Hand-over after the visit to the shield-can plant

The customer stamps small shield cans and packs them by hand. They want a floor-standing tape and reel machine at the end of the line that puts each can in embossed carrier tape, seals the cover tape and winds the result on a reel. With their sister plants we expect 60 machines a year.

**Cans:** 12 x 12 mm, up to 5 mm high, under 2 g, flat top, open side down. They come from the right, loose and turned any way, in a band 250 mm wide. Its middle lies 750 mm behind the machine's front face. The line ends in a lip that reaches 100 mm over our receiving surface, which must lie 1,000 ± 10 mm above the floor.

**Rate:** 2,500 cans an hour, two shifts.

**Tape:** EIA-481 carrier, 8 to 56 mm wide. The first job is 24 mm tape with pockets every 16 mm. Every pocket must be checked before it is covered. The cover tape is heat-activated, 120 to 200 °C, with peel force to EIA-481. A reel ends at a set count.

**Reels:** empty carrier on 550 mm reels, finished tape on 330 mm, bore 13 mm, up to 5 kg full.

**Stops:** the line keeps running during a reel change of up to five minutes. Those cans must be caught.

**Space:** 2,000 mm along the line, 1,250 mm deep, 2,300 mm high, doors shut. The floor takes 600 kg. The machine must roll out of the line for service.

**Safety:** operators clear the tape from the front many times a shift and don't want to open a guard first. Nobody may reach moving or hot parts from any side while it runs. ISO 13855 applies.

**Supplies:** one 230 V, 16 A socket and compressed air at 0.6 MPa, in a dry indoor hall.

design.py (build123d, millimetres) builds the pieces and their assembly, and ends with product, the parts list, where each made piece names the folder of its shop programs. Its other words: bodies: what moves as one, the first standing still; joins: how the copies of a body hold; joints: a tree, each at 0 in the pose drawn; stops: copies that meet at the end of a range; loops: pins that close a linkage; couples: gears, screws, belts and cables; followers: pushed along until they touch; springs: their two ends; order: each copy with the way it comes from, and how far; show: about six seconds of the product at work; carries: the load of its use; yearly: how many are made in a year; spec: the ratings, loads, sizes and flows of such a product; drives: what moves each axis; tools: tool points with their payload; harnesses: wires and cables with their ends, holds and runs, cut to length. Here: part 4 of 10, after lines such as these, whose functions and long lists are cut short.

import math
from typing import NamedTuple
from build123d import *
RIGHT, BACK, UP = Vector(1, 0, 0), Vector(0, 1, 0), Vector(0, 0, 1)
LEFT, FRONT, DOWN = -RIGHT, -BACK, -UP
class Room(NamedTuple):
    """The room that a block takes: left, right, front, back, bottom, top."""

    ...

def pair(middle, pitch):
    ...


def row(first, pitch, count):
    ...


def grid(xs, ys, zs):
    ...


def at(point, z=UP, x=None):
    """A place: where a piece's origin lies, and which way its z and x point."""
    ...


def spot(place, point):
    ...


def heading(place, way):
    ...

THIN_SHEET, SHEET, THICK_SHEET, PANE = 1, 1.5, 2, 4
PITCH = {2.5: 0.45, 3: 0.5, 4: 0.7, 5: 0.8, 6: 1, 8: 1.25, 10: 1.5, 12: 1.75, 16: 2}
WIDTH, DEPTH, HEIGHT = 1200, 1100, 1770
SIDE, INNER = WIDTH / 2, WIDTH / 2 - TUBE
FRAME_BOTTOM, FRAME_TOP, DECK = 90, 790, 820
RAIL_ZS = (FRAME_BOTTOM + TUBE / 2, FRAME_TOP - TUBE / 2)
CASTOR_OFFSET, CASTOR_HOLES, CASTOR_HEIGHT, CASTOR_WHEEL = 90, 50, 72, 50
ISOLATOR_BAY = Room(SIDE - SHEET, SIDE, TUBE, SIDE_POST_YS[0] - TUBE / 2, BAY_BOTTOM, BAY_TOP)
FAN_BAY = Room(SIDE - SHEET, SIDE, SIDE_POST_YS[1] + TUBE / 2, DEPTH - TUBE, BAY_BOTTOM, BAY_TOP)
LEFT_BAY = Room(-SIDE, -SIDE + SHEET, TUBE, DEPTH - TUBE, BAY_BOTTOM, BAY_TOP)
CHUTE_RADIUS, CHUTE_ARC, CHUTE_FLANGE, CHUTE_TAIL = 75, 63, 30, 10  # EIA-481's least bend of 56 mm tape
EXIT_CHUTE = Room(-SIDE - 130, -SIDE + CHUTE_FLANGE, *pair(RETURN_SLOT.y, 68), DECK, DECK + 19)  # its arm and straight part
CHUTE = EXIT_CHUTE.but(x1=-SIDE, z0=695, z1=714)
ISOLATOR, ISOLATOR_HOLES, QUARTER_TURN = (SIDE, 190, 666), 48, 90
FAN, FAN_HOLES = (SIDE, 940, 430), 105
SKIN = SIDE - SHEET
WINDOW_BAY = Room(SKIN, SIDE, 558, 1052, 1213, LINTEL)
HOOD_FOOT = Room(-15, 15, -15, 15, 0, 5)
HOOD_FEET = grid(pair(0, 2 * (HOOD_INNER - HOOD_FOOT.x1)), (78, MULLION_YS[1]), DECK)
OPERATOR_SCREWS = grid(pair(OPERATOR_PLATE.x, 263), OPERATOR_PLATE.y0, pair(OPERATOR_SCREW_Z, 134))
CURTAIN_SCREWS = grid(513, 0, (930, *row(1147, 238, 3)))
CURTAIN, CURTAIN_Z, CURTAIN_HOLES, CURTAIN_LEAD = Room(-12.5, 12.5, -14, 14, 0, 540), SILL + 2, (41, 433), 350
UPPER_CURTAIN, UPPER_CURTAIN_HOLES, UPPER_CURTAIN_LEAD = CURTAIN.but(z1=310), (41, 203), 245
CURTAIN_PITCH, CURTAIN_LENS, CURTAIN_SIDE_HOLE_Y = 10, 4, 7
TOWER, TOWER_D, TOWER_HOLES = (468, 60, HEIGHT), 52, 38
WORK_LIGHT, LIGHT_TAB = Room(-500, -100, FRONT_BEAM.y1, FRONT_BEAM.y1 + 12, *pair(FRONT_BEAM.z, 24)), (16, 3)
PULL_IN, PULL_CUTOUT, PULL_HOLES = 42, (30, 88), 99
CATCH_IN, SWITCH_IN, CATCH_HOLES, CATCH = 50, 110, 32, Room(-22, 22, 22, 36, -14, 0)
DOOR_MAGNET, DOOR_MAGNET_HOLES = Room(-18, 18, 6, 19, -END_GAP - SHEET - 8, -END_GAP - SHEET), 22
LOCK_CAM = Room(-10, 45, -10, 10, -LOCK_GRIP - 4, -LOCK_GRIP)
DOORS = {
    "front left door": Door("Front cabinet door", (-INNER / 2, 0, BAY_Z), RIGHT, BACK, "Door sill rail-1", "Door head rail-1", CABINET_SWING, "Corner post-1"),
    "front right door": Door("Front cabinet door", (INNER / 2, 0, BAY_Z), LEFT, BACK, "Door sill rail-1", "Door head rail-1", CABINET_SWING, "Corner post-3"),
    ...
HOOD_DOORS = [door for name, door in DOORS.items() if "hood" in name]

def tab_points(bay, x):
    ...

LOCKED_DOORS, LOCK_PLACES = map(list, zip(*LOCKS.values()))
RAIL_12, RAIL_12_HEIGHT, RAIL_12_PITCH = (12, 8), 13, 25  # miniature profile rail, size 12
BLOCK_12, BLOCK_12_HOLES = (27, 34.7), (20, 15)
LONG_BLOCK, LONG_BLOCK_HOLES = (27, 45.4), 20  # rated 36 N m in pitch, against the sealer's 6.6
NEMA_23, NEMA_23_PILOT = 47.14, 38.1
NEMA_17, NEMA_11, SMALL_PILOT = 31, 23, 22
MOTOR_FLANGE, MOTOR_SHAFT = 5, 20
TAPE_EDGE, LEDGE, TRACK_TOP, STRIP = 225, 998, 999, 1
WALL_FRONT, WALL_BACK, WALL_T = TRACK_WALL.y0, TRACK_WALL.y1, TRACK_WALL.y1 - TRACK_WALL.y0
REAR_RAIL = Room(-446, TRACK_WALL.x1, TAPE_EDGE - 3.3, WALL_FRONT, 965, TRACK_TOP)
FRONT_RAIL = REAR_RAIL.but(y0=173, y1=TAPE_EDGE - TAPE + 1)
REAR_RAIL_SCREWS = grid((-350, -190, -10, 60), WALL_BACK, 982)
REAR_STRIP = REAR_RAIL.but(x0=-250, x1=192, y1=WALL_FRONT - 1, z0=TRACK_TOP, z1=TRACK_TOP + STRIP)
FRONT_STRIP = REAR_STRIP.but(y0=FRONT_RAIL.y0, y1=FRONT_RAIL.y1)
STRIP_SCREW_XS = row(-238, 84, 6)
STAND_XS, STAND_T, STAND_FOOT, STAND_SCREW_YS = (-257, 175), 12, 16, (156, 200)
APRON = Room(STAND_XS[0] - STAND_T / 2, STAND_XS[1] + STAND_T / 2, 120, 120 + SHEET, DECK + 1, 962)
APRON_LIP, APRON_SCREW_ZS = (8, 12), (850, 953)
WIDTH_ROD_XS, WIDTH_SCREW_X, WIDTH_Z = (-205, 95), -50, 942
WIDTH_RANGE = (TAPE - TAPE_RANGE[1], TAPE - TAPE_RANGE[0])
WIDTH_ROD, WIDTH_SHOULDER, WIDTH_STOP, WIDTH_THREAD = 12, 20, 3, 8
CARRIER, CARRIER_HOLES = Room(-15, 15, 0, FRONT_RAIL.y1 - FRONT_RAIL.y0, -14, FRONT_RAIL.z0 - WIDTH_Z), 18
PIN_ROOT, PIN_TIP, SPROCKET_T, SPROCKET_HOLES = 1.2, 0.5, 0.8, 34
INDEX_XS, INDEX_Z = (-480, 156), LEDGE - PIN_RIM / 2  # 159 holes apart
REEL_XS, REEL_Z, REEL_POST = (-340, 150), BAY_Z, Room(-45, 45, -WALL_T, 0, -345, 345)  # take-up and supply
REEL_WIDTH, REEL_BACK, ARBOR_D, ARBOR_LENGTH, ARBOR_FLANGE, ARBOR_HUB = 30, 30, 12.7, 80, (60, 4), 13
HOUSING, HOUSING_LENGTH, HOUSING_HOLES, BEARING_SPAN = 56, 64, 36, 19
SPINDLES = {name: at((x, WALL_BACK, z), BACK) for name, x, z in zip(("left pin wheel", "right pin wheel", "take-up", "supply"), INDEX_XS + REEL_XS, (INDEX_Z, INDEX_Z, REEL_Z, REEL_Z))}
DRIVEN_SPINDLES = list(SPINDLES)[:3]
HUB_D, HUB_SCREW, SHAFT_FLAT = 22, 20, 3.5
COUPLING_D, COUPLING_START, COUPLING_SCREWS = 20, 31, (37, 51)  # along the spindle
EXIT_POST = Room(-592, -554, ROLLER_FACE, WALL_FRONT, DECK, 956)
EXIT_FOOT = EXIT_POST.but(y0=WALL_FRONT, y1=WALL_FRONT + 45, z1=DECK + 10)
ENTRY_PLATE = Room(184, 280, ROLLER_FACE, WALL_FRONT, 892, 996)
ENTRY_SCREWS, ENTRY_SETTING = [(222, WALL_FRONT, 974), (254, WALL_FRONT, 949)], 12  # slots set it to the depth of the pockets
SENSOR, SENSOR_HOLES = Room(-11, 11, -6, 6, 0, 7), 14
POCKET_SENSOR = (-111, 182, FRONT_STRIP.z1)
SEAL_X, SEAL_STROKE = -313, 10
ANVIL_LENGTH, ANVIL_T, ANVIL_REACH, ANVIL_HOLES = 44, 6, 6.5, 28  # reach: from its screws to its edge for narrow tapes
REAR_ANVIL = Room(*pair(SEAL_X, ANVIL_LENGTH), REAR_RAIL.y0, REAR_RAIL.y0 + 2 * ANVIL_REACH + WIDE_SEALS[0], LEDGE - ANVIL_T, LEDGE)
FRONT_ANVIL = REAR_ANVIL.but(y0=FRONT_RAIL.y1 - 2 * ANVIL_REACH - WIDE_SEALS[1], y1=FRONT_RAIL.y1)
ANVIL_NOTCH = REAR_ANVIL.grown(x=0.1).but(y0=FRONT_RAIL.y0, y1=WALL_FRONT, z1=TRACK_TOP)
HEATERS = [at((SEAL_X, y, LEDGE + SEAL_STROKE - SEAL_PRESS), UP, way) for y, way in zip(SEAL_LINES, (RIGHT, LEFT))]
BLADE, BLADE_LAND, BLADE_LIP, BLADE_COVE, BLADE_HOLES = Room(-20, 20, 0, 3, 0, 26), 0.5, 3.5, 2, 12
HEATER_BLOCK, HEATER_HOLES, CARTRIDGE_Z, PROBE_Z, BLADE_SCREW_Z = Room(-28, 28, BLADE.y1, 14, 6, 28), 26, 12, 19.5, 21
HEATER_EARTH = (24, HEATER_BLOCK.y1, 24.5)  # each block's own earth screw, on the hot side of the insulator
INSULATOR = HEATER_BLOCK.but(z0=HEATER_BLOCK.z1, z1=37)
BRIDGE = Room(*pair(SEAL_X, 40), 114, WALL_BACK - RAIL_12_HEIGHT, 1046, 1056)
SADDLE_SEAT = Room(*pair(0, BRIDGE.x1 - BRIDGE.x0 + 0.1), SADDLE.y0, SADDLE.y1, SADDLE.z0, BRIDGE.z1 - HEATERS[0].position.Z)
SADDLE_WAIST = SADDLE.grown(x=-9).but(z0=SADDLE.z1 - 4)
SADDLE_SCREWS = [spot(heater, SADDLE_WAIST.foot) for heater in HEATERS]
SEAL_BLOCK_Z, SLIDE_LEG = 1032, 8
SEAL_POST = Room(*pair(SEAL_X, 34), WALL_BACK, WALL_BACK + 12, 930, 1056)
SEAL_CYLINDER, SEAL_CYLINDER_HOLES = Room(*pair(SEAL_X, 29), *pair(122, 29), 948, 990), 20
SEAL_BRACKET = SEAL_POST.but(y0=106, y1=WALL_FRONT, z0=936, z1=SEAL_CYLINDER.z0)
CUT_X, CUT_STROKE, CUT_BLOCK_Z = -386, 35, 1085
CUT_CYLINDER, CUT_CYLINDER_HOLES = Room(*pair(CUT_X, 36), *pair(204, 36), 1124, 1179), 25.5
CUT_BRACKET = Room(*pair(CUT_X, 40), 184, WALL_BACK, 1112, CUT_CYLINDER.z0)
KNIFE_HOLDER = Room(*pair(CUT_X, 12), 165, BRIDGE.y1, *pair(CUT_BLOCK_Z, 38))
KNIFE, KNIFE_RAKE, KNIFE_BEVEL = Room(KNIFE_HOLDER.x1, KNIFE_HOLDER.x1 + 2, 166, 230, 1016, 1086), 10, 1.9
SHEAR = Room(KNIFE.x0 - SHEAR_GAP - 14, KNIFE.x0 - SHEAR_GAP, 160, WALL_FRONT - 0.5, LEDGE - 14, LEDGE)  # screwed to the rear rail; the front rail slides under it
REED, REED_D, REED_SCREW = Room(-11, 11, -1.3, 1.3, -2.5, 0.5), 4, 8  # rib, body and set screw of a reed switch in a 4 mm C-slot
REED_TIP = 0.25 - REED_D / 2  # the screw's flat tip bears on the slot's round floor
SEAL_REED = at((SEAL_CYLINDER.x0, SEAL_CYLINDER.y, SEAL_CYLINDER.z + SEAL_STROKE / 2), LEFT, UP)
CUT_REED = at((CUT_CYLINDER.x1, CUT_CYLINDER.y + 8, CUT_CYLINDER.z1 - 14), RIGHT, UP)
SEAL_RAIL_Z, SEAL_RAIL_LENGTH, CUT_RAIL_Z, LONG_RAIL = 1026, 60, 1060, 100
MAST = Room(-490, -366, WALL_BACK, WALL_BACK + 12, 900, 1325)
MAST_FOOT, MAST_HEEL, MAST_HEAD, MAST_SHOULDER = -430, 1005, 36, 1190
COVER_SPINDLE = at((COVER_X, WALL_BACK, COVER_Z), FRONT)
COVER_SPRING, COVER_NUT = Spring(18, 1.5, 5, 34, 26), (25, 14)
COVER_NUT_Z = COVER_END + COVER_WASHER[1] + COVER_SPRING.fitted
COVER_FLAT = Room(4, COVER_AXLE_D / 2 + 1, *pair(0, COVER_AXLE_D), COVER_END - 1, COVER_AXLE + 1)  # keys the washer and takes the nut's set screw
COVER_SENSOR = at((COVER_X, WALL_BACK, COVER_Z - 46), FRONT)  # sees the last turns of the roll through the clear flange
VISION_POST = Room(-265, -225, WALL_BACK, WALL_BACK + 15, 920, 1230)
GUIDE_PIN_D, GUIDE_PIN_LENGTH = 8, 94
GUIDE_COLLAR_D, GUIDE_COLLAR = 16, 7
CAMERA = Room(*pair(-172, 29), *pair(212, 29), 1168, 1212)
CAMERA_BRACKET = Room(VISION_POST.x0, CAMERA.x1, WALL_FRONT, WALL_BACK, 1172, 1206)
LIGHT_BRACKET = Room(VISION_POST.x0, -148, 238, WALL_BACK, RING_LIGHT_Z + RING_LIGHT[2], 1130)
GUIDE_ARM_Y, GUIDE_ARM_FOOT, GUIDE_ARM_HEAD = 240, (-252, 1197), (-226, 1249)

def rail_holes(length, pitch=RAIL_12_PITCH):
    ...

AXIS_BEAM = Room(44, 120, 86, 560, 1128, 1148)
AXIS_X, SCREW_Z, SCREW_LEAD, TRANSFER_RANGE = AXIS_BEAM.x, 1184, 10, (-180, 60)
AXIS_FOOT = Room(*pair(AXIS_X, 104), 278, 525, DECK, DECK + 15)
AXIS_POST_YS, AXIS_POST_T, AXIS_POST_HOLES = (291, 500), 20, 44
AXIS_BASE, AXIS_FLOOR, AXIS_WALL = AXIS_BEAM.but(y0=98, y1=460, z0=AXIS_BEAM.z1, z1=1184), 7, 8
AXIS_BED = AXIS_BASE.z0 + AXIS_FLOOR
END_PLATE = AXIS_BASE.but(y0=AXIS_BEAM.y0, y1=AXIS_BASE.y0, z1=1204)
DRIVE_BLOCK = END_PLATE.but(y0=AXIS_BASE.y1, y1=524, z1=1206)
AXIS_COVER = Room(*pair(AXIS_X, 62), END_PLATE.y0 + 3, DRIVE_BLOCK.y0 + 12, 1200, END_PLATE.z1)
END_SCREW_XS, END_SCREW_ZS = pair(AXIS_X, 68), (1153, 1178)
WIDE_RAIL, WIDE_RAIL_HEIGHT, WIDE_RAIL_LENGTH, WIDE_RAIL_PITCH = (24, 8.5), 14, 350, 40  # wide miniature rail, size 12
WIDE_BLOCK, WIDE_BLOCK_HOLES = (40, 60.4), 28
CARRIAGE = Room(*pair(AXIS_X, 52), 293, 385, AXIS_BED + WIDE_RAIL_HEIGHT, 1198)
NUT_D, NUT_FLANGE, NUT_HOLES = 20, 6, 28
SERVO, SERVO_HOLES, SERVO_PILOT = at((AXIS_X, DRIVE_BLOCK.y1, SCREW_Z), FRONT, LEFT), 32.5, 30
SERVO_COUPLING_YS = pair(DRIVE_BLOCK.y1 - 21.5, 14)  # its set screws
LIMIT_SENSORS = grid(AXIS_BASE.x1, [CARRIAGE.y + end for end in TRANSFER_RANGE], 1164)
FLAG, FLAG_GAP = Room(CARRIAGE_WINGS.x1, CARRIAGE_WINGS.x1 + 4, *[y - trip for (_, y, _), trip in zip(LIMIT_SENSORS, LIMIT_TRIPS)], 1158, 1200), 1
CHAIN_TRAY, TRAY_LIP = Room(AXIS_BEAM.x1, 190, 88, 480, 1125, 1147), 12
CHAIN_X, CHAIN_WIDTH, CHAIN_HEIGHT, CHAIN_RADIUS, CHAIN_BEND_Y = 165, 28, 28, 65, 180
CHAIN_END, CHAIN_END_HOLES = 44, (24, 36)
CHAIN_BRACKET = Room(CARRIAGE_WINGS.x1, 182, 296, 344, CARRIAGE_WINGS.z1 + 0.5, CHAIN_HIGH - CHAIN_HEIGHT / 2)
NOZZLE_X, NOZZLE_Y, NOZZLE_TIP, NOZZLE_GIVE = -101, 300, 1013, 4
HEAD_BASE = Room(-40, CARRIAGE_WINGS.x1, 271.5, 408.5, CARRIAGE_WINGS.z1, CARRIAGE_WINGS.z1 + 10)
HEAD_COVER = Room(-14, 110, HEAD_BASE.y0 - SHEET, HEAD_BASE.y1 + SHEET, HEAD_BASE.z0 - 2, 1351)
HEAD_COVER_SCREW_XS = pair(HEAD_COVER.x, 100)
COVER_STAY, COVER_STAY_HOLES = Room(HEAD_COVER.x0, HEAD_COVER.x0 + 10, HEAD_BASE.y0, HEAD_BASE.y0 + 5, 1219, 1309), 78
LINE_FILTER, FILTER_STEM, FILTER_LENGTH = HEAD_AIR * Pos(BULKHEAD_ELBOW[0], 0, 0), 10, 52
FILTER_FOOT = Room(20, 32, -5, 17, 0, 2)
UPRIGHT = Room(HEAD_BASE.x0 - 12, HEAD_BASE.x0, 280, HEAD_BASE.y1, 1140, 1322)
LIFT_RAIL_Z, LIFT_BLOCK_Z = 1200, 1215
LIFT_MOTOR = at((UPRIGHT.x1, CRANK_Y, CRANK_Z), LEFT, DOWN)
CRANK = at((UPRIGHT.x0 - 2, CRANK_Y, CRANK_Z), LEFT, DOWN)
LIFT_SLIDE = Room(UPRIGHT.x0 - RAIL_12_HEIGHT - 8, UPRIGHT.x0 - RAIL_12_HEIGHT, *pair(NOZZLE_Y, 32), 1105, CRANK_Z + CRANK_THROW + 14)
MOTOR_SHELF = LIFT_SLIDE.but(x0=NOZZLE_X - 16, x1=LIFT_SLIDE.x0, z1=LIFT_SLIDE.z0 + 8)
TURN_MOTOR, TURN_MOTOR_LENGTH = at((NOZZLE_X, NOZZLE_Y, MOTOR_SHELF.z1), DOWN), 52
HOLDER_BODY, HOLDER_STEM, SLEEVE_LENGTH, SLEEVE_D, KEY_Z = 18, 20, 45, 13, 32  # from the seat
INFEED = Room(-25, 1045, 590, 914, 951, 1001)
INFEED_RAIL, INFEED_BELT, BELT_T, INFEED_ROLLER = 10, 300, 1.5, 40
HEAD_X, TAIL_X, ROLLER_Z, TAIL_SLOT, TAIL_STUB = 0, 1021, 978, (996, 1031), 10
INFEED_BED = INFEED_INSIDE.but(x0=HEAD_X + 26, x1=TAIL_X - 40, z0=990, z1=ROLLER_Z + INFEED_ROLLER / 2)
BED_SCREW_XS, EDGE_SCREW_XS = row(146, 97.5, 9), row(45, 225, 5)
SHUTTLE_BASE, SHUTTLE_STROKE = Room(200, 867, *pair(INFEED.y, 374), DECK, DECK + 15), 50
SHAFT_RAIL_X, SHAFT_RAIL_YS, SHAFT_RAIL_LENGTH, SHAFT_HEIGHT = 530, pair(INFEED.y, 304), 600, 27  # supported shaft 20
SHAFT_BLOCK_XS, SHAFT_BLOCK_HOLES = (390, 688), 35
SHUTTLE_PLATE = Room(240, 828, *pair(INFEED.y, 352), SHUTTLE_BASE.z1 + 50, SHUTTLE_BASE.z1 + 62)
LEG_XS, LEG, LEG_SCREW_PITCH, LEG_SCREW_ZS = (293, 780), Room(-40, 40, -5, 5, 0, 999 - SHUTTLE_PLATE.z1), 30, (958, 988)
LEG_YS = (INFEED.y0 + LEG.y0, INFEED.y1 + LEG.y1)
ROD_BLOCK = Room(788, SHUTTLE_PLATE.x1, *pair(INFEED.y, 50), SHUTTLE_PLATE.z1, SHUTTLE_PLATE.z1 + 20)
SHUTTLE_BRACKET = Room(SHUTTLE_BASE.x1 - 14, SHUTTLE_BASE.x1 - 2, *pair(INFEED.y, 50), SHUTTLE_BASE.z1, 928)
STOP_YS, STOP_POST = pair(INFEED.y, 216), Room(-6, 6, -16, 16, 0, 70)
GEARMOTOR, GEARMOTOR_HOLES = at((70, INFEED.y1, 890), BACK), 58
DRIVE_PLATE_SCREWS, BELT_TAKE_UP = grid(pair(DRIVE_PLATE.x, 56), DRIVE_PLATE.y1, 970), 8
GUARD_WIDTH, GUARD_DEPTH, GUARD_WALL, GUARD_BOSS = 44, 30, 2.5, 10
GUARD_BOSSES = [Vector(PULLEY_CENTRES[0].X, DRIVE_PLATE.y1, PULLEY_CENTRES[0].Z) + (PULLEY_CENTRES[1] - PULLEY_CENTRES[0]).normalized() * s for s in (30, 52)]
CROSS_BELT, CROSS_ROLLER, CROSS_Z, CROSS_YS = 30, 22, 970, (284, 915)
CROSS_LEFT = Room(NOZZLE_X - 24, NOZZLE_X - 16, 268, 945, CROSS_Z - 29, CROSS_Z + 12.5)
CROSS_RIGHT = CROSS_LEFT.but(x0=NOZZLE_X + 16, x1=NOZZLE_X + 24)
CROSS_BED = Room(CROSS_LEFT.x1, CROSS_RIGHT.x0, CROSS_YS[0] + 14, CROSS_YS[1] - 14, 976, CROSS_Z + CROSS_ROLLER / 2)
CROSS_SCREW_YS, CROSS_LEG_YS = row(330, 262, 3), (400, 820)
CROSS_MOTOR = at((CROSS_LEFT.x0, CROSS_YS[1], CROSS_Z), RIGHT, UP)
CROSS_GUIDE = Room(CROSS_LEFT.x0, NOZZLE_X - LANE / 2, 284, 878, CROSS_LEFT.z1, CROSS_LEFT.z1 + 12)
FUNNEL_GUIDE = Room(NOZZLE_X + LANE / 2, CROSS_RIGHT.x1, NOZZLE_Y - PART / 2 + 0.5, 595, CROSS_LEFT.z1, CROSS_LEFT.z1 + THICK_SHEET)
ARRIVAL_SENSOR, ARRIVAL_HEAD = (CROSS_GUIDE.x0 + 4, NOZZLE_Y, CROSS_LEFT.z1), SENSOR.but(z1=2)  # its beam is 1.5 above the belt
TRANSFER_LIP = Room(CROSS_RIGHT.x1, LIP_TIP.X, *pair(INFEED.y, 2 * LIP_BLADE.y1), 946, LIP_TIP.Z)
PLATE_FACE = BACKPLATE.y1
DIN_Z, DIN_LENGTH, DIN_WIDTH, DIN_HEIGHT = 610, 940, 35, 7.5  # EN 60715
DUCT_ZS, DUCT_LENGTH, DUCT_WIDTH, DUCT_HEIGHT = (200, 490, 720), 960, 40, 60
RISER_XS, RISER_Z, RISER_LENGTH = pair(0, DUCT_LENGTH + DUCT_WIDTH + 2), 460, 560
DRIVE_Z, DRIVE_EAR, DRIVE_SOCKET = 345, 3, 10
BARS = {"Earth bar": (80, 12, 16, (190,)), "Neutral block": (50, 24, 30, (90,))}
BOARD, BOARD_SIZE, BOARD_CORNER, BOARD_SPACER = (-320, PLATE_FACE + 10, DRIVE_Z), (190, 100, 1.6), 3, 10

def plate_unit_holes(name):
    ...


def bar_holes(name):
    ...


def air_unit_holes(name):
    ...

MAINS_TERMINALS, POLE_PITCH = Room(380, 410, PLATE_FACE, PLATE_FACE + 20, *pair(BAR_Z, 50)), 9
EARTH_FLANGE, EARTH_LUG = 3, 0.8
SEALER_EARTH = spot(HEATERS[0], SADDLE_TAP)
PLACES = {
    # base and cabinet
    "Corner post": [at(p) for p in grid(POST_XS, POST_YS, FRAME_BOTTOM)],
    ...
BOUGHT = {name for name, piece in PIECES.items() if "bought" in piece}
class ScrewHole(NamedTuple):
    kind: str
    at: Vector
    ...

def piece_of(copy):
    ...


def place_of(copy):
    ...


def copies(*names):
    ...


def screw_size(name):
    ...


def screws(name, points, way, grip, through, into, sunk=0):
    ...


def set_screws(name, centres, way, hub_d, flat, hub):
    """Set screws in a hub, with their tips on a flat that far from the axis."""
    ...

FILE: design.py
def holes_of(name):
    """A piece's screw holes, in its own coordinates."""
    found = {}
    for screw in SCREWS:
        d, length = screw_size(screw.name)
        for copy in (c for c in (*screw.through, screw.into) if piece_of(c) == name):
            back = place_of(copy).inverse()
            start, way = spot(back, screw.at), heading(back, screw.way)
            if copy == screw.into:
                spare = 0.6 if name in BOUGHT or screw.name.startswith("Set") else 3 * PITCH[d]
                hole = ScrewHole("tapped", start + way * screw.grip, way, d, screw.sunk + length - screw.grip + spare, 0)
            else:
                hole = ScrewHole("countersunk" if screw.name.startswith("Countersunk") else "clear", start, way, d, screw.grip, screw.sunk)
            found.setdefault(tuple(round(v, 1) + 0 for v in (*hole.at, *way)), hole)
    return list(found.values())


SCREWS = [
    # base and cabinet
    *screws("Cap screw M8x20", [(p.position.X, p.position.Y, DECK) for p in PLACES["Deck pad"]], DOWN, 20, "Deck", "Deck pad", sunk=9),
    *screws("Cap screw M6x12", [spot(c, p) for c in PLACES["Castor fork"] for p in grid(pair(0, CASTOR_HOLES), pair(0, CASTOR_HOLES), -4)], UP, 4, "Castor fork", "Foot plate"),
    *screws("Panel screw M4x8", tab_points(ISOLATOR_BAY, SIDE), LEFT, SHEET, "Isolator panel", "Panel tab"),
    *screws("Panel screw M4x8", tab_points(FAN_BAY, SIDE), LEFT, SHEET, "Fan panel", "Panel tab"),
    *screws("Panel screw M4x8", tab_points(LEFT_BAY, -SIDE), RIGHT, SHEET, "Left panel", "Panel tab"),
    *screws("Button screw M4x6", grid(SKIN, pair(ISOLATOR[1], ISOLATOR_HOLES), pair(ISOLATOR[2], ISOLATOR_HOLES)), RIGHT, SHEET, "Isolator panel", "Isolator"),
    *screws("Button screw M4x8", grid(SIDE, pair(FAN[1], FAN_HOLES), pair(FAN[2], FAN_HOLES)), LEFT, SHEET, "Fan panel", "Cabinet fan"),
    # hood
    *screws("Cap screw M8x20", [(x, y, z + HOOD_FOOT.z1) for x, y, z in HOOD_FEET], DOWN, HOOD_FOOT.z1, "Hood foot", "Deck"),
    *screws("Panel screw M4x8", tab_points(WINDOW_BAY, SIDE), LEFT, SHEET, "Window panel", "Window ledge"),
    *screws("Panel screw M4x8", OPERATOR_SCREWS, BACK, 2, "Operator plate", "Operator box ledge"),
    *[s for c in PLACES["Touch panel clamp"] for s in screws("Cap screw M3x12", [spot(c, (0, 13, 8))], heading(c, DOWN), 8, "Touch panel clamp", "Touch panel")],
    *screws("Button screw M5x12", CURTAIN_SCREWS, BACK, SHEET, "Hood front", "Curtain bar"),
    *screws("Cap screw M4x30", [spot(PLACES["Light curtain emitter"][0], p) for p in grid(0, CURTAIN.y1, CURTAIN_HOLES)], FRONT, 28, "Light curtain emitter", "Curtain bar", sunk=6),
    *screws("Cap screw M4x30", [spot(PLACES["Light curtain receiver"][0], p) for p in grid(CURTAIN.x1, CURTAIN_SIDE_HOLE_Y, CURTAIN_HOLES)], LEFT, 25, "Light curtain receiver", "Curtain mullion", sunk=4),
    *screws("Cap screw M4x30", [spot(PLACES["Upper curtain emitter"][0], p) for p in grid(CURTAIN.x0, CURTAIN_SIDE_HOLE_Y, UPPER_CURTAIN_HOLES)], RIGHT, 25, "Upper curtain emitter", "Hood mullion", sunk=4),
    *screws("Cap screw M4x30", [spot(PLACES["Upper curtain receiver"][0], p) for p in grid(CURTAIN.x1, CURTAIN_SIDE_HOLE_Y, UPPER_CURTAIN_HOLES)], LEFT, 25, "Upper curtain receiver", "Curtain mullion", sunk=4),
    *screws("Button screw M3x8", grid(pair(TOWER[0], TOWER_HOLES), pair(TOWER[1], TOWER_HOLES), HEIGHT + 5), DOWN, 5, "Signal tower", "Hood right side"),
    *screws("Button screw M4x6", grid(pair(WORK_LIGHT.x, WORK_LIGHT.x1 - WORK_LIGHT.x0 - LIGHT_TAB[0]), WORK_LIGHT.y0 + LIGHT_TAB[1], WORK_LIGHT.z), FRONT, LIGHT_TAB[1], "Work light", "Front hood beam"),
    # doors
    *[s for d in DOORS.values() for s in screws("Button screw M3x5", [spot(d.pull, p) for p in grid(0, SHEET, pair(0, PULL_HOLES))], -d.inward, SHEET, d.leaf, "Door pull")],
    *[s for d in DOORS.values() for s in screws("Cap screw M4x20", [spot(d.under_head(CATCH_IN), p) for p in grid(pair(0, CATCH_HOLES), CATCH.y, CATCH.z0)], UP, -CATCH.z0, "Magnetic catch", d.head)],
    *[s for d in HOOD_DOORS for s in screws("Cap screw M4x20", [spot(d.under_head(SWITCH_IN), p) for p in grid(pair(0, CATCH_HOLES), CATCH.y, CATCH.z0)], UP, -CATCH.z0, "Door switch", d.head)],
    *[s for d in HOOD_DOORS for s in screws("Cap screw M3x10", [spot(d.under_head(SWITCH_IN), p) for p in grid(pair(0, DOOR_MAGNET_HOLES), DOOR_MAGNET.y, DOOR_MAGNET.z0)], UP, 8, "Door magnet", d.leaf)],
    *[s for p in LOCK_PLACES for s in screws("Cap screw with thread lock M6x12", [spot(p, (0, 0, LOCK_CAM.z0))], heading(p, UP), LOCK_CAM.z1 - LOCK_CAM.z0, "Lock cam", "Lock insert")],
    # tape track
    *screws("Cap screw M6x16", grid(STAND_XS, WALL_BACK, (850, 905)), FRONT, WALL_T, "Track wall", "Track stand", sunk=6.5),
    *screws("Cap screw M6x25", grid(STAND_XS, STAND_SCREW_YS, DECK + STAND_FOOT), DOWN, STAND_FOOT, "Track stand", "Deck"),
    *screws("Button screw M4x8", grid(STAND_XS, APRON.y0, APRON_SCREW_ZS), BACK, SHEET, "Track apron", "Track stand"),
    *screws("Cap screw M5x20", REAR_RAIL_SCREWS, FRONT, WALL_T, "Track wall", "Rear tape rail"),
    *screws("Button screw with thread lock M3x6", grid(STRIP_SCREW_XS, REAR_STRIP.y + 4, REAR_STRIP.z1), DOWN, STRIP, "Rear hold-down strip", "Rear tape rail"),
    *screws("Button screw with thread lock M3x6", grid(STRIP_SCREW_XS, FRONT_STRIP.y0 + 5, FRONT_STRIP.z1), DOWN, STRIP, "Front hold-down strip", "Front tape rail"),
    *screws("Cap screw M6x16", grid(WIDTH_ROD_XS, WALL_BACK, WIDTH_Z), FRONT, WALL_T, "Track wall", "Width rod", sunk=6.5),
    *screws("Button screw M5x12", grid(WIDTH_ROD_XS, FRONT_RAIL.y0 + WIDTH_RANGE[0] - WIDTH_STOP, WIDTH_Z), BACK, WIDTH_STOP, "Width stop", "Width rod"),
    *[s for x in WIDTH_ROD_XS for s in screws("Cap screw M4x30", grid(pair(x, CARRIER_HOLES), FRONT_RAIL.y, TRACK_TOP), DOWN, 34, "Front tape rail", "Rail carrier", sunk=11)],
    *screws("Cap screw M4x30", grid(pair(WIDTH_SCREW_X, CARRIER_HOLES), FRONT_RAIL.y, TRACK_TOP), DOWN, 34, "Front tape rail", "Width nut", sunk=11),
    *screws("Cap screw M4x30", grid(pair(SEAL_X, CARRIER_HOLES), FRONT_RAIL.y, ANVIL_NOTCH.z0), DOWN, ANVIL_NOTCH.z0 - FRONT_RAIL.z0, "Front tape rail", "Rail foot", sunk=4.5),
    *screws("Cap screw M3x8", grid(pair(SEAL_X, ANVIL_HOLES), REAR_ANVIL.y0 + ANVIL_REACH, LEDGE), DOWN, ANVIL_T, "Rear anvil", "Rear tape rail", sunk=3.3),
    *screws("Cap screw M3x8", grid(pair(SEAL_X, ANVIL_HOLES), FRONT_ANVIL.y1 - ANVIL_REACH, LEDGE), DOWN, ANVIL_T, "Front anvil", "Front tape rail", sunk=3.3),
    *set_screws("Set screw M4x6", [(WIDTH_SCREW_X, WALL_BACK + 8, WIDTH_Z)], LEFT, HUB_D, SHAFT_FLAT, "Width knob"),
    *[s for x in INDEX_XS for s in screws("Cap screw M5x16", grid(pair(x, HOUSING_HOLES), WALL_FRONT, pair(INDEX_Z, HOUSING_HOLES)), BACK, WALL_T, "Track wall", "Bearing housing", sunk=5.5)],
    *[s for n in DRIVEN_SPINDLES for s in screws("Cap screw M4x12", [spot(SPINDLES[n], p) for p in grid(pair(0, NEMA_23), pair(0, NEMA_23), HOUSING_LENGTH + MOTOR_FLANGE)], FRONT, MOTOR_FLANGE, "Stepper 23", "Bearing housing")],
    *set_screws("Set screw M4x6", grid(INDEX_XS, WALL_BACK - HUB_SCREW, INDEX_Z), LEFT, HUB_D, SHAFT_FLAT, "Pin wheel"),
    *[s for p in PLACES["Tape sprocket"] for s in screws("Button screw with thread lock M3x5", [spot(p * Rot(0, 0, a), (SPROCKET_HOLES / 2, 0, 0)) for a in row(60, 120, 3)], BACK, SPROCKET_T, "Tape sprocket", "Pin wheel")],
    *set_screws("Set screw M4x6", grid(INDEX_XS, [WALL_BACK + z for z in COUPLING_SCREWS], INDEX_Z), LEFT, COUPLING_D, SHAFT_FLAT, "Shaft coupling"),
    *screws("Cap screw M6x20", grid(EXIT_POST.x, row(EXIT_FOOT.y0 + 14, 20, 2), EXIT_FOOT.z1), DOWN, EXIT_FOOT.z1 - DECK, "Exit post", "Deck"),
    *screws("Cap screw M5x20", grid(ENTRY_PLATE.x0 + 10, ENTRY_PLATE.y0, (903, 927)), BACK, 12, "Entry plate", "Track wall"),
    *screws("Cap screw M5x20", ENTRY_SCREWS, FRONT, 12, "Entry plate", "Entry chute"),
    *screws("Cap screw M3x12", grid(pair(POCKET_SENSOR[0], SENSOR_HOLES), POCKET_SENSOR[1], POCKET_SENSOR[2] + SENSOR.z1), DOWN, SENSOR.z1 + STRIP, ["Fibre sensor", "Front hold-down strip"], "Front tape rail", sunk=3),
    # reel spindles
    *[s for x in REEL_XS for s in screws("Cap screw M6x20", grid(pair(x, 56), WALL_FRONT, RAIL_ZS), BACK, WALL_T, "Reel post", "Reel rail")],

    *[s for x in REEL_XS for s in screws("Cap screw M5x16", grid(pair(x, HOUSING_HOLES), WALL_FRONT, pair(REEL_Z, HOUSING_HOLES)), BACK, WALL_T, "Reel post", "Bearing housing", sunk=5.5)],
    *set_screws("Set screw M4x6", grid(REEL_XS, WALL_BACK - HUB_SCREW, REEL_Z), LEFT, HUB_D, SHAFT_FLAT, "Reel arbor"),
    *set_screws("Set screw M4x6", grid(REEL_XS, WALL_BACK - REEL_BACK - REEL_WIDTH - 10, REEL_Z), LEFT, 28, ARBOR_D / 2, "Reel collar"),
    *set_screws("Set screw M4x6", grid(REEL_XS[0], [WALL_BACK + z for z in COUPLING_SCREWS], REEL_Z), LEFT, COUPLING_D, SHAFT_FLAT, "Slip clutch"),
    *screws("Button screw M4x6", grid(-SKIN, pair(CHUTE.y, 50), CHUTE.z1 + CHUTE_FLANGE - 10), LEFT, SHEET, "Left panel", "Return chute"),
    *screws("Cap screw M6x12", grid(EXIT_CHUTE.x1 - 12, pair(EXIT_CHUTE.y, 44), DECK + THICK_SHEET), DOWN, THICK_SHEET, "Exit chute", "Deck"),
    # sealer and cutter
    *screws("Cap screw M5x20", grid(pair(SEAL_X, 18), SEAL_POST.y1, 985), FRONT, 12, "Sealer post", "Track wall"),
    *screws("Cap screw M5x35", grid(pair(SEAL_X, 18), SEAL_POST.y1, SEAL_BRACKET.z), FRONT, 12 + WALL_T, ["Sealer post", "Track wall"], "Seal cylinder bracket"),
    *screws("Cap screw M3x10", [spot(PLACES["Sealer rail"][0], p) for p in grid(0, rail_holes(SEAL_RAIL_LENGTH), RAIL_12[1])], BACK, RAIL_12[1], "Sealer rail", "Sealer post", sunk=4.5),
    *screws("Countersunk screw M3x12", grid(pair(SEAL_X, LONG_BLOCK_HOLES), BRIDGE.y1 - SLIDE_LEG, pair(SEAL_BLOCK_Z, LONG_BLOCK_HOLES)), BACK, SLIDE_LEG, "Sealer bridge", "Sealer block"),
    *screws("Cap screw M4x16", SADDLE_SCREWS[:1], DOWN, SADDLE_WAIST.z0 - SADDLE_SEAT.z1, "Shoe saddle", "Sealer bridge"),
    *screws("Button screw M4x6", [SEALER_EARTH + UP * EARTH_LUG], DOWN, EARTH_LUG, [], "Shoe saddle"),
    *[s for h in HEATERS for s in screws("Button screw M3x5", [spot(h, Vector(HEATER_EARTH) + BACK * EARTH_LUG)], heading(h, FRONT), EARTH_LUG, [], "Heater block")],
    *[s for h in HEATERS for s in screws("Cap screw M4x10", [spot(h, p) for p in grid(pair(0, HEATER_HOLES), INSULATOR.y, INSULATOR.z1)], DOWN, INSULATOR.z1 - INSULATOR.z0, "Heater insulator", "Heater block", sunk=4.5)],
    *[s for h in HEATERS for s in screws("Cap screw M3x10", [spot(h, p) for p in grid(pair(0, BLADE_HOLES), HEATER_BLOCK.y1, BLADE_SCREW_Z)], heading(h, FRONT), 11, "Heater block", "Seal blade", sunk=3.8)],
    *[s for h in HEATERS for s in set_screws("Set screw M3x3", [spot(h, (0, HEATER_BLOCK.y, CARTRIDGE_Z))], UP, 12, 2.98, "Heater block")],
    *screws("Cap screw M4x20", grid(pair(SEAL_X, SEAL_CYLINDER_HOLES), pair(SEAL_CYLINDER.y, SEAL_CYLINDER_HOLES), SEAL_BRACKET.z0), UP, 12, "Seal cylinder bracket", "Seal cylinder"),
    *screws("Cap screw M3x16", [(SEAL_X, SEAL_CYLINDER.y, BRIDGE.z1)], DOWN, 10, "Sealer bridge", "Seal cylinder rod"),
    *screws("Cap screw M6x20", grid((MAST_FOOT + 14, MAST.x1 - 14), MAST.y1, (915, 975)), FRONT, 12, "Mast", "Track wall"),
    *screws("Cap screw M3x10", [spot(PLACES["Guide rail"][0], p) for p in grid(0, rail_holes(LONG_RAIL), RAIL_12[1])], BACK, RAIL_12[1], "Guide rail", "Mast", sunk=4.5),
    *screws("Cap screw M3x12", grid(pair(CUT_X, BLOCK_12_HOLES[0]), KNIFE_HOLDER.y1 - SLIDE_LEG, pair(CUT_BLOCK_Z, BLOCK_12_HOLES[1])), BACK, SLIDE_LEG, "Knife holder", "Guide block"),
    *screws("Button screw with thread lock M4x8", grid(KNIFE.x1, pair(KNIFE.y, 40), KNIFE.z1 - 10), LEFT, 2, "Knife", "Knife holder"),
    *screws("Cap screw M3x16", grid(SHEAR.x, pair(REAR_RAIL.y + 0.5, 12), LEDGE), DOWN, LEDGE - SHEAR.z0, "Shear insert", "Rear tape rail", sunk=3.3),
    *screws("Cap screw M5x20", grid(pair(CUT_X, 22), MAST.y1, CUT_BRACKET.z), FRONT, 12, "Mast", "Cut cylinder bracket"),
    *screws("Cap screw M4x20", grid(pair(CUT_X, CUT_CYLINDER_HOLES), pair(CUT_CYLINDER.y, CUT_CYLINDER_HOLES), CUT_BRACKET.z0), UP, 12, "Cut cylinder bracket", "Cut cylinder"),
    *[s for n, reed in (("Seal", SEAL_REED), ("Cut", CUT_REED)) for s in set_screws("Set screw M2.5x4", [spot(reed, (REED_SCREW, 0, REED.z0))], heading(reed, DOWN), REED_D, REED_TIP, f"{n} cylinder switch")],
    # cover tape and camera
    *screws("Cap screw M6x25", [spot(COVER_SPINDLE, (0, 0, -12))], FRONT, 12, "Mast", "Cover axle"),
    *set_screws("Set screw M4x6", [spot(COVER_SPINDLE, (0, 0, COVER_NUT_Z + 5))], LEFT, COVER_NUT[0], COVER_FLAT.x0, "Cover nut"),
    *screws("Cap screw M3x10", [spot(COVER_SENSOR, p) for p in grid(pair(0, SENSOR_HOLES), 0, SENSOR.z1)], BACK, SENSOR.z1, "Cover sensor", "Mast", sunk=3),
    *screws("Cap screw M6x25", grid(VISION_POST.x, VISION_POST.y1, (935, 980)), FRONT, 15, "Vision post", "Track wall"),
    *screws("Cap screw M4x16", grid(pair(VISION_POST.x, 22), WALL_FRONT, CAMERA_BRACKET.z0 + 8), BACK, 12, "Camera bracket", "Vision post", sunk=4.5),
    *screws("Cap screw M3x20", grid(pair(CAMERA.x, 16), WALL_BACK, CAMERA.z), FRONT, WALL_BACK - CAMERA.y1, "Camera bracket", "Camera", sunk=15.5),
    *screws("Cap screw M4x25", grid(pair(VISION_POST.x, 22), VISION_POST.y1, LIGHT_BRACKET.z), FRONT, 15, "Vision post", "Light bracket"),
    *screws("Cap screw M3x12", grid(pair(CAMERA.x, 30), LIGHT_BRACKET.y, LIGHT_BRACKET.z1), DOWN, 10, "Light bracket", "Ring light", sunk=3.3),
    *screws("Button screw M5x12", [(GUIDE_ARM_FOOT[0], GUIDE_ARM_Y, GUIDE_ARM_FOOT[1])], BACK, 6, "Guide arm", "Camera bracket"),
    *set_screws("Set screw M3x3", [collar.position for collar in PLACES["Guide collar"]], DOWN, GUIDE_COLLAR_D, GUIDE_PIN_D / 2, "Guide collar"),
    # transfer axis
    *screws("Cap screw M8x25", grid(pair(AXIS_X, 76), pair(AXIS_FOOT.y, 130), AXIS_FOOT.z1), DOWN, 15, "Axis foot", "Deck"),
    *screws("Cap screw M8x20", grid(pair(AXIS_X, AXIS_POST_HOLES), AXIS_POST_YS, DECK), UP, 15, "Axis foot", "Axis post", sunk=9),
    *screws("Cap screw M8x25", grid(pair(AXIS_X, AXIS_POST_HOLES), AXIS_POST_YS, AXIS_BEAM.z1), DOWN, 20, "Axis beam", "Axis post", sunk=9),
    *screws("Cap screw M4x16", grid(pair(AXIS_X, 49), row(130, 135, 3), AXIS_BED), DOWN, AXIS_FLOOR, "Axis base", "Axis beam"),
    *screws("Cap screw M4x10", [spot(PLACES["Axis rail"][0], p) for p in grid(0, rail_holes(WIDE_RAIL_LENGTH + 10, WIDE_RAIL_PITCH), WIDE_RAIL[1])], DOWN, WIDE_RAIL[1], "Axis rail", "Axis base", sunk=4.5),
    *screws("Cap screw M3x16", grid(END_SCREW_XS, END_PLATE.y0, END_SCREW_ZS), BACK, 12, "Axis end plate", "Axis base", sunk=2),
    *screws("Cap screw M3x20", grid(END_SCREW_XS, DRIVE_BLOCK.y0 + 12, END_SCREW_ZS), FRONT, 12, "Axis drive block", "Axis base"),
    *screws("Countersunk screw M3x10", grid(pair(AXIS_X, 42), AXIS_COVER.y0 + 4.5, AXIS_COVER.z1), DOWN, 4, "Axis cover", "Axis end plate"),
    *screws("Countersunk screw M3x10", grid(pair(AXIS_X, 42), AXIS_COVER.y1 - 6, AXIS_COVER.z1), DOWN, 4, "Axis cover", "Axis drive block"),
    *screws("Cap screw M3x20", grid(pair(AXIS_X, WIDE_BLOCK_HOLES), pair(CARRIAGE.y, WIDE_BLOCK_HOLES), CARRIAGE.z1), DOWN, CARRIAGE.z1 - CARRIAGE.z0, "Carriage", "Axis block", sunk=12.5),
    *screws("Cap screw M3x12", grid(pair(AXIS_X, NUT_HOLES), CARRIAGE.y1 + NUT_FLANGE, SCREW_Z), FRONT, NUT_FLANGE, "Ball nut", "Carriage"),
    *screws("Cap screw M3x12", [spot(SERVO, p) for p in grid(pair(0, SERVO_HOLES), pair(0, SERVO_HOLES), -MOTOR_FLANGE)], FRONT, MOTOR_FLANGE, "Servo motor", "Axis drive block"),
    *set_screws("Set screw M4x6", grid(AXIS_X, SERVO_COUPLING_YS, SCREW_Z), RIGHT, COUPLING_D, SHAFT_FLAT, "Shaft coupling"),
    *[s for x, y, z in LIMIT_SENSORS for s in screws("Cap screw M3x10", grid(x + SENSOR.z1, pair(y, SENSOR_HOLES), z), LEFT, SENSOR.z1, "Limit sensor", "Axis base", sunk=3)],
    *screws("Cap screw with thread lock M3x8", grid(FLAG.x1, pair(CARRIAGE.y - 14, 28), FLAG.z1 - 6), LEFT, FLAG.x1 - FLAG.x0, "Limit flag", "Carriage"),
    *screws("Button screw M4x8", grid(CHAIN_TRAY.x0 + SHEET, row(108, 117, 4), AXIS_BEAM.z + 1), LEFT, SHEET, "Chain tray", "Axis beam"),
    *screws("Countersunk screw M3x6", [spot(PLACES["Chain fixed end"][0], p) for p in grid(0, CHAIN_END_HOLES, 3 - CHAIN_HEIGHT / 2)], DOWN, 3, "Chain fixed end", "Chain tray"),
    *screws("Countersunk screw M3x6", [spot(PLACES["Chain moving end"][0], p) for p in grid(0, CHAIN_END_HOLES, 3 - CHAIN_HEIGHT / 2)], DOWN, 3, "Chain moving end", "Chain bracket"),
    *screws("Button screw with thread lock M4x8", grid(CHAIN_BRACKET.x0 + 2, pair(CHAIN_BRACKET.y, 20), HEAD_BASE.z), LEFT, 2, "Chain bracket", "Head base"),
    # head
    *screws("Cap screw M4x12", grid(pair(AXIS_X, 76), pair(CARRIAGE.y, 78), HEAD_BASE.z1), DOWN, 10, "Head base", "Carriage", sunk=4.5),
    *screws("Cap screw M4x16", grid(UPRIGHT.x0, row(325, 35, 3), HEAD_BASE.z), RIGHT, 12, "Head upright", "Head base", sunk=4.5),
    *screws("Button screw with thread lock M3x6", grid(HEAD_COVER_SCREW_XS, HEAD_COVER.y1, HEAD_BASE.z), FRONT, SHEET, "Head cover", "Head base"),
    *screws("Button screw with thread lock M3x6", grid(HEAD_COVER_SCREW_XS, HEAD_COVER.y0, HEAD_BASE.z), BACK, SHEET, "Head cover", "Head base"),
    *screws("Button screw with thread lock M3x6", grid(COVER_STAY.x, HEAD_COVER.y0, pair(COVER_STAY.z, COVER_STAY_HOLES)), BACK, SHEET, "Head cover", "Cover stay"),
    *screws("Cap screw M3x12", [spot(LIFT_MOTOR, p) for p in grid(pair(0, NEMA_17), pair(0, NEMA_17), 12)], RIGHT, 12, "Head upright", "Lift motor", sunk=4),
    *set_screws("Set screw M4x10", [spot(CRANK, (0, 0, 5))], UP, 44, 2, "Lift crank"),
    *screws("Cap screw M3x10", [spot(PLACES["Guide rail"][1], p) for p in grid(0, rail_holes(LONG_RAIL), RAIL_12[1])], RIGHT, RAIL_12[1], "Guide rail", "Head upright", sunk=4.5),
    *screws("Cap screw M3x8", grid(LIFT_SLIDE.x0, pair(NOZZLE_Y, BLOCK_12_HOLES[0]), pair(LIFT_BLOCK_Z, BLOCK_12_HOLES[1])), RIGHT, 8, "Lift slide", "Guide block", sunk=3.3),
    *screws("Cap screw M3x16", grid(LIFT_SLIDE.x1, pair(NOZZLE_Y, 18), MOTOR_SHELF.z), LEFT, 8, "Lift slide", "Motor shelf"),
    *screws("Cap screw M2.5x12", [spot(TURN_MOTOR, p) for p in grid(pair(0, NEMA_11), pair(0, NEMA_11), 8)], UP, 8, "Motor shelf", "Turn motor"),
    *set_screws("Set screw M3x3", [spot(TURN_MOTOR, (0, 0, 15))], LEFT, SLEEVE_D, 2.2, "Nozzle sleeve"),
    *screws("Cap screw M3x10", [spot(PLACES["Vacuum ejector"][0], p) for p in grid(pair(0, 74), 0, 4)], DOWN, 4, "Vacuum ejector", "Head base"),
    *screws("Button screw M3x5", [spot(LINE_FILTER, (FILTER_FOOT.x, FILTER_FOOT.y1 - 4, FILTER_FOOT.z1))], LEFT, FILTER_FOOT.z1, "Line filter", "Head cover"),
    # infeed conveyor
    *screws("Cap screw M8x25", grid(row(240, 300, 2), pair(INFEED.y, 180), SHUTTLE_BASE.z1), DOWN, 15, "Shuttle base", "Deck"),
    *[s for y in SHAFT_RAIL_YS for s in screws("Cap screw M5x16", grid(row(SHAFT_RAIL_X - 270, 180, 4), pair(y, 30), SHUTTLE_BASE.z1 + 5), DOWN, 5, "Shaft rail", "Shuttle base")],
    *[s for x, y, z in grid(SHAFT_BLOCK_XS, SHAFT_RAIL_YS, SHUTTLE_PLATE.z1) for s in screws("Cap screw M6x20", grid(pair(x, SHAFT_BLOCK_HOLES), pair(y, SHAFT_BLOCK_HOLES), z), DOWN, 12, "Shuttle plate", "Shaft block")],
    *[s for x in LEG_XS for s in screws("Cap screw M5x16", grid(pair(x, 56), LEG_YS, SHUTTLE_PLATE.z0), UP, 12, "Shuttle plate", "Conveyor leg", sunk=5.5)],
    *[s for x in LEG_XS for s in screws("Button screw M5x20", grid(row(x - LEG_SCREW_PITCH, LEG_SCREW_PITCH, 3), INFEED.y0 - 10, LEG_SCREW_ZS), BACK, 10, "Conveyor leg", "Infeed front rail")],
    *[s for x in LEG_XS for s in screws("Button screw M5x20", grid(row(x - LEG_SCREW_PITCH, LEG_SCREW_PITCH, 3), INFEED.y1 + 10, LEG_SCREW_ZS), FRONT, 10, "Conveyor leg", "Infeed rear rail")],
    *screws("Button screw M4x20", grid(BED_SCREW_XS, INFEED.y0, INFEED_BED.z), BACK, INFEED_RAIL, "Infeed front rail", "Infeed bed"),
    *screws("Button screw M4x20", grid(BED_SCREW_XS[::2], INFEED.y1, INFEED_BED.z), FRONT, INFEED_RAIL, "Infeed rear rail", "Infeed bed"),
    *screws("Cap screw with thread lock M3x8", grid(EDGE_SCREW_XS, INFEED.y0 + 5, INFEED.z1 + 2), DOWN, 2, "Edge strip", "Infeed front rail"),
    *screws("Cap screw with thread lock M3x8", grid(EDGE_SCREW_XS, INFEED.y1 - 5, INFEED.z1 + 2), DOWN, 2, "Edge strip", "Infeed rear rail"),
    *screws("Button screw M4x30", [(INFEED.x1, INFEED.y0 + INFEED_RAIL / 2, ROLLER_Z)], LEFT, INFEED.x1 - TAIL_X - TAIL_STUB / 2, "Infeed front rail", "Tail axle"),
    *screws("Button screw M4x30", [(INFEED.x1, INFEED.y1 - INFEED_RAIL / 2, ROLLER_Z)], LEFT, INFEED.x1 - TAIL_X - TAIL_STUB / 2, "Infeed rear rail", "Tail axle"),
    *screws("Cap screw M5x16", DRIVE_PLATE_SCREWS, FRONT, 8, "Drive plate", "Infeed rear rail"),
    *screws("Cap screw M5x16", [spot(GEARMOTOR, p) for p in grid(pair(0, GEARMOTOR_HOLES), pair(0, GEARMOTOR_HOLES), 8)], FRONT, 8, "Drive plate", "Gearmotor"),
    *set_screws("Set screw M4x6", [spot(p, (0, 0, 16)) for p in PLACES["Belt pulley"]], LEFT, 24, 5.5, "Belt pulley"),
    *screws("Cap screw M4x35", [boss + BACK * GUARD_DEPTH for boss in GUARD_BOSSES], FRONT, GUARD_DEPTH, "Belt guard", "Drive plate"),
    *screws("Cap screw M5x20", grid(ROD_BLOCK.x, pair(INFEED.y, 32), ROD_BLOCK.z1), DOWN, 20, "Rod block", "Shuttle plate", sunk=9),
    *screws("Cap screw M6x20", grid(SHUTTLE_BRACKET.x, pair(INFEED.y, 30), DECK), UP, 15, "Shuttle base", "Shuttle cylinder bracket", sunk=6.5),
    *[s for y in STOP_YS for s in screws("Cap screw M6x20", grid(SHUTTLE_BRACKET.x, pair(y, 18), DECK), UP, 15, "Shuttle base", "Stop post", sunk=6.5)],
    # cross conveyor
    *screws("Cap screw M3x12", grid(CROSS_LEFT.x0, CROSS_SCREW_YS, CROSS_BED.z), RIGHT, 8, "Cross left plate", "Cross bed", sunk=3.3),
    *screws("Cap screw M3x12", grid(CROSS_RIGHT.x1, CROSS_SCREW_YS, CROSS_BED.z), LEFT, 8, "Cross right plate", "Cross bed", sunk=3.3),
    *[s for y in CROSS_LEG_YS for s in screws("Cap screw M4x12", grid(CROSS_LEFT.x0, pair(y, 13), CROSS_LEFT.z0 + 7), RIGHT, 8, "Cross left plate", "Cross leg", sunk=4.5)],
    *[s for y in CROSS_LEG_YS for s in screws("Cap screw M4x12", grid(CROSS_RIGHT.x1, pair(y, 13), CROSS_LEFT.z0 + 7), LEFT, 8, "Cross right plate", "Cross leg", sunk=4.5)],
    *screws("Cap screw M6x20", grid((CROSS_BED.x0 - 36, CROSS_BED.x0 - 18), CROSS_LEG_YS, DECK + 10), DOWN, 10, "Cross leg", "Deck"),
    *screws("Cap screw M4x12", [spot(CROSS_MOTOR, p) for p in grid(pair(0, NEMA_23), pair(0, NEMA_23), -MOTOR_FLANGE)], RIGHT, MOTOR_FLANGE, "Stepper 23", "Cross left plate"),
    *set_screws("Set screw M4x6", [spot(CROSS_MOTOR, (0, 0, 15))], DOWN, CROSS_ROLLER, SHAFT_FLAT, "Cross drive roller"),
    *screws("Cap screw M3x16", [(CROSS_LEFT.x0, CROSS_YS[0], CROSS_Z)], RIGHT, 8, "Cross left plate", "Idler axle"),
    *screws("Cap screw M3x16", [(CROSS_RIGHT.x1, CROSS_YS[0], CROSS_Z)], LEFT, 8, "Cross right plate", "Idler axle"),
    *screws("Cap screw M3x16", grid(CROSS_LEFT.x, row(370, 240, 3), CROSS_GUIDE.z1), DOWN, 12, "Cross guide", "Cross left plate"),
    *screws("Cap screw M3x8", grid(CROSS_RIGHT.x, (350, 550), FUNNEL_GUIDE.z1), DOWN, THICK_SHEET, "Funnel guide", "Cross right plate"),
    *screws("Button screw M3x8", grid(ARRIVAL_SENSOR[0], pair(ARRIVAL_SENSOR[1], SENSOR_HOLES), ARRIVAL_SENSOR[2] + ARRIVAL_HEAD.z1), DOWN, ARRIVAL_HEAD.z1, "Arrival sensor", "Cross left plate"),
    *screws("Button screw M3x6", grid(TRANSFER_LIP.x0 + 1, row(INFEED.y - 120, 120, 3), 953), LEFT, 1, "Transfer lip", "Cross right plate"),
    # controls and air
    *screws("Cap screw M6x12", grid(row(-480, 480, 3), PLATE_FACE, RAIL_ZS), FRONT, 2, "Backplate", "Plate rail"),
    *screws("Button screw M4x6", grid(row(-460, 230, 5), PLATE_FACE + 1, DIN_Z), FRONT, 1, "Mounting rail", "Backplate"),
    *screws("Button screw M4x6", grid(row(-300, 300, 3), PLATE_FACE + 2, DUCT_ZS), FRONT, 2, "Wiring duct", "Backplate"),
    *screws("Button screw M4x6", grid(RISER_XS, PLATE_FACE + 2, pair(RISER_Z, 440)), FRONT, 2, "Riser duct", "Backplate"),
    *screws("Button screw M3x6", [spot(p, (0, 0, BOARD_SPACER + BOARD_SIZE[2])) for p in PLACES["Board spacer"]], FRONT, BOARD_SIZE[2], "Interface board", "Board spacer"),
    *[s for unit in ("Servo drive", "Mains filter", "Belt speed controller", "Stepper drive") for s in screws("Button screw M4x6", plate_unit_holes(unit), FRONT, DRIVE_EAR, unit, "Backplate")],
    *[s for unit in ("Filter regulator", "Dump valve", "Valve manifold") for s in screws("Button screw M4x6", air_unit_holes(unit), BACK, DRIVE_EAR, unit, "Backplate")],
    *screws("Button screw M4x6", grid(MAINS_TERMINALS.x, PLATE_FACE + DRIVE_EAR, pair(MAINS_TERMINALS.z, 40)), FRONT, DRIVE_EAR, "Mains terminals", "Backplate"),
    *[s for bar in BARS for s in screws("Button screw M4x6", bar_holes(bar), FRONT, DRIVE_EAR, bar, "Backplate")],
]
SCREW_COPIES = {}
for screw in SCREWS:
    PLACES.setdefault(screw.name, []).append(at(screw.at + screw.way * screw.sunk, -screw.way))
    SCREW_COPIES[copies(screw.name)[-1]] = screw


# ---------------------------------------------------------------- features

SKETCH_PLANES = {"x": Plane.YZ, "y": Plane.XZ, "z": Plane.XY}
AXES = {"x": RIGHT, "y": BACK, "z": UP}


def about(name):
    """Sizes of the machine, taken from the origin of that piece's first copy."""
    return Locations(PLACES[name][0].inverse())


def pad(sketch, along, start, end, mode=Mode.ADD):
    face = Pos(AXES[along] * start) * (SKETCH_PLANES[along] * sketch)
    add(extrude(face, end - start, dir=AXES[along], mode=Mode.PRIVATE), mode=mode)


def block(*room, r=0, along="z", mode=Mode.ADD):
    """A rectangle with corners of radius r, extruded along an axis."""
    room = room[0] if len(room) == 1 else Room(*room)
    spans = {"x": room[0:2], "y": room[2:4], "z": room[4:6]}
    start, end = spans.pop(along)
    (u0, u1), (v0, v1) = spans.values()
    with BuildSketch() as outline:
        with Locations(((u0 + u1) / 2, (v0 + v1) / 2)):
            RectangleRounded(u1 - u0, v1 - v0, r) if r else Rectangle(u1 - u0, v1 - v0)
    pad(outline.sketch, along, start, end, mode)


def pocket(*room, r=0, along="z"):
    block(*room, r=r, along=along, mode=Mode.SUBTRACT)


def profile(along, start, end, corners, mode=Mode.ADD):
    """A polygon of corners (u, v) or (u, v, radius), extruded along an axis; u and v are the other two axes in order."""
    with BuildSketch() as outline:
        Polygon(*[c[:2] for c in corners], align=None)
        for u, v, radius in (c for c in corners if len(c) == 3):
            fillet(outline.vertices().sort_by_distance((u, v, 0))[0], radius)
    pad(outline.sketch, along, start, end, mode)


def slot(along, start, end, a, b, width, mode=Mode.SUBTRACT):
    """A round-ended bar or slot between the centres a and b."""
    with BuildSketch() as outline:
        SlotCenterPoint(((a[0] + b[0]) / 2, (a[1] + b[1]) / 2), b, width)
    pad(outline.sketch, along, start, end, mode)


def folded(along, start, end, line, t, radius=None):
    """Sheet folded along a line of corners; the metal lies left of the line."""
    radius, points = radius or t, [Vector(*p) for p in line]
    runs = [(b - a).normalized() for a, b in zip(points, points[1:])]
    near, far = [], []
    for point, before, after in zip(points, runs[:1] + runs, runs + runs[-1:]):
        across = point + UP.cross(before + after) * (t / (1 + before.dot(after)))
        turn = before.cross(after).Z
        radii = ((), ()) if abs(turn) < 1e-6 else ((radius + t,), (radius,))[:: 1 if turn > 0 else -1]
        near.append((point.X, point.Y, *radii[0]))
        far.append((across.X, across.Y, *radii[1]))
    profile(along, start, end, near + far[::-1])


def turned(point, way, outline, mode=Mode.ADD):
    """An outline of (diameter, distance from the point), revolved."""
    closed = [(0, outline[0][1]), *[(d / 2, z) for d, z in outline], (0, outline[-1][1])]
    with BuildSketch(Plane.XZ) as half:
        Polygon(*closed, align=None)
    add(at(point, way) * revolve(half.sketch, Axis.Z, mode=Mode.PRIVATE), mode=mode)


def stepped(point, way, *steps, lead=0, mode=Mode.ADD):
    """A shaft of (diameter, length) steps, with a chamfer of lead at both ends."""
    outline, z = [], 0
    for d, length in steps:
        outline += [(d, z), (d, z + length)]
        z += length
    if lead:
        first, last = steps[0][0], steps[-1][0]
        outline = [(first - 2 * lead, 0), (first, lead), *outline[1:-1], (last, z - lead), (last - 2 * lead, z)]
    turned(point, way, outline, mode)


def rod(point, way, d, length, lead=0):
    stepped(point, way, (d, length), lead=lead)
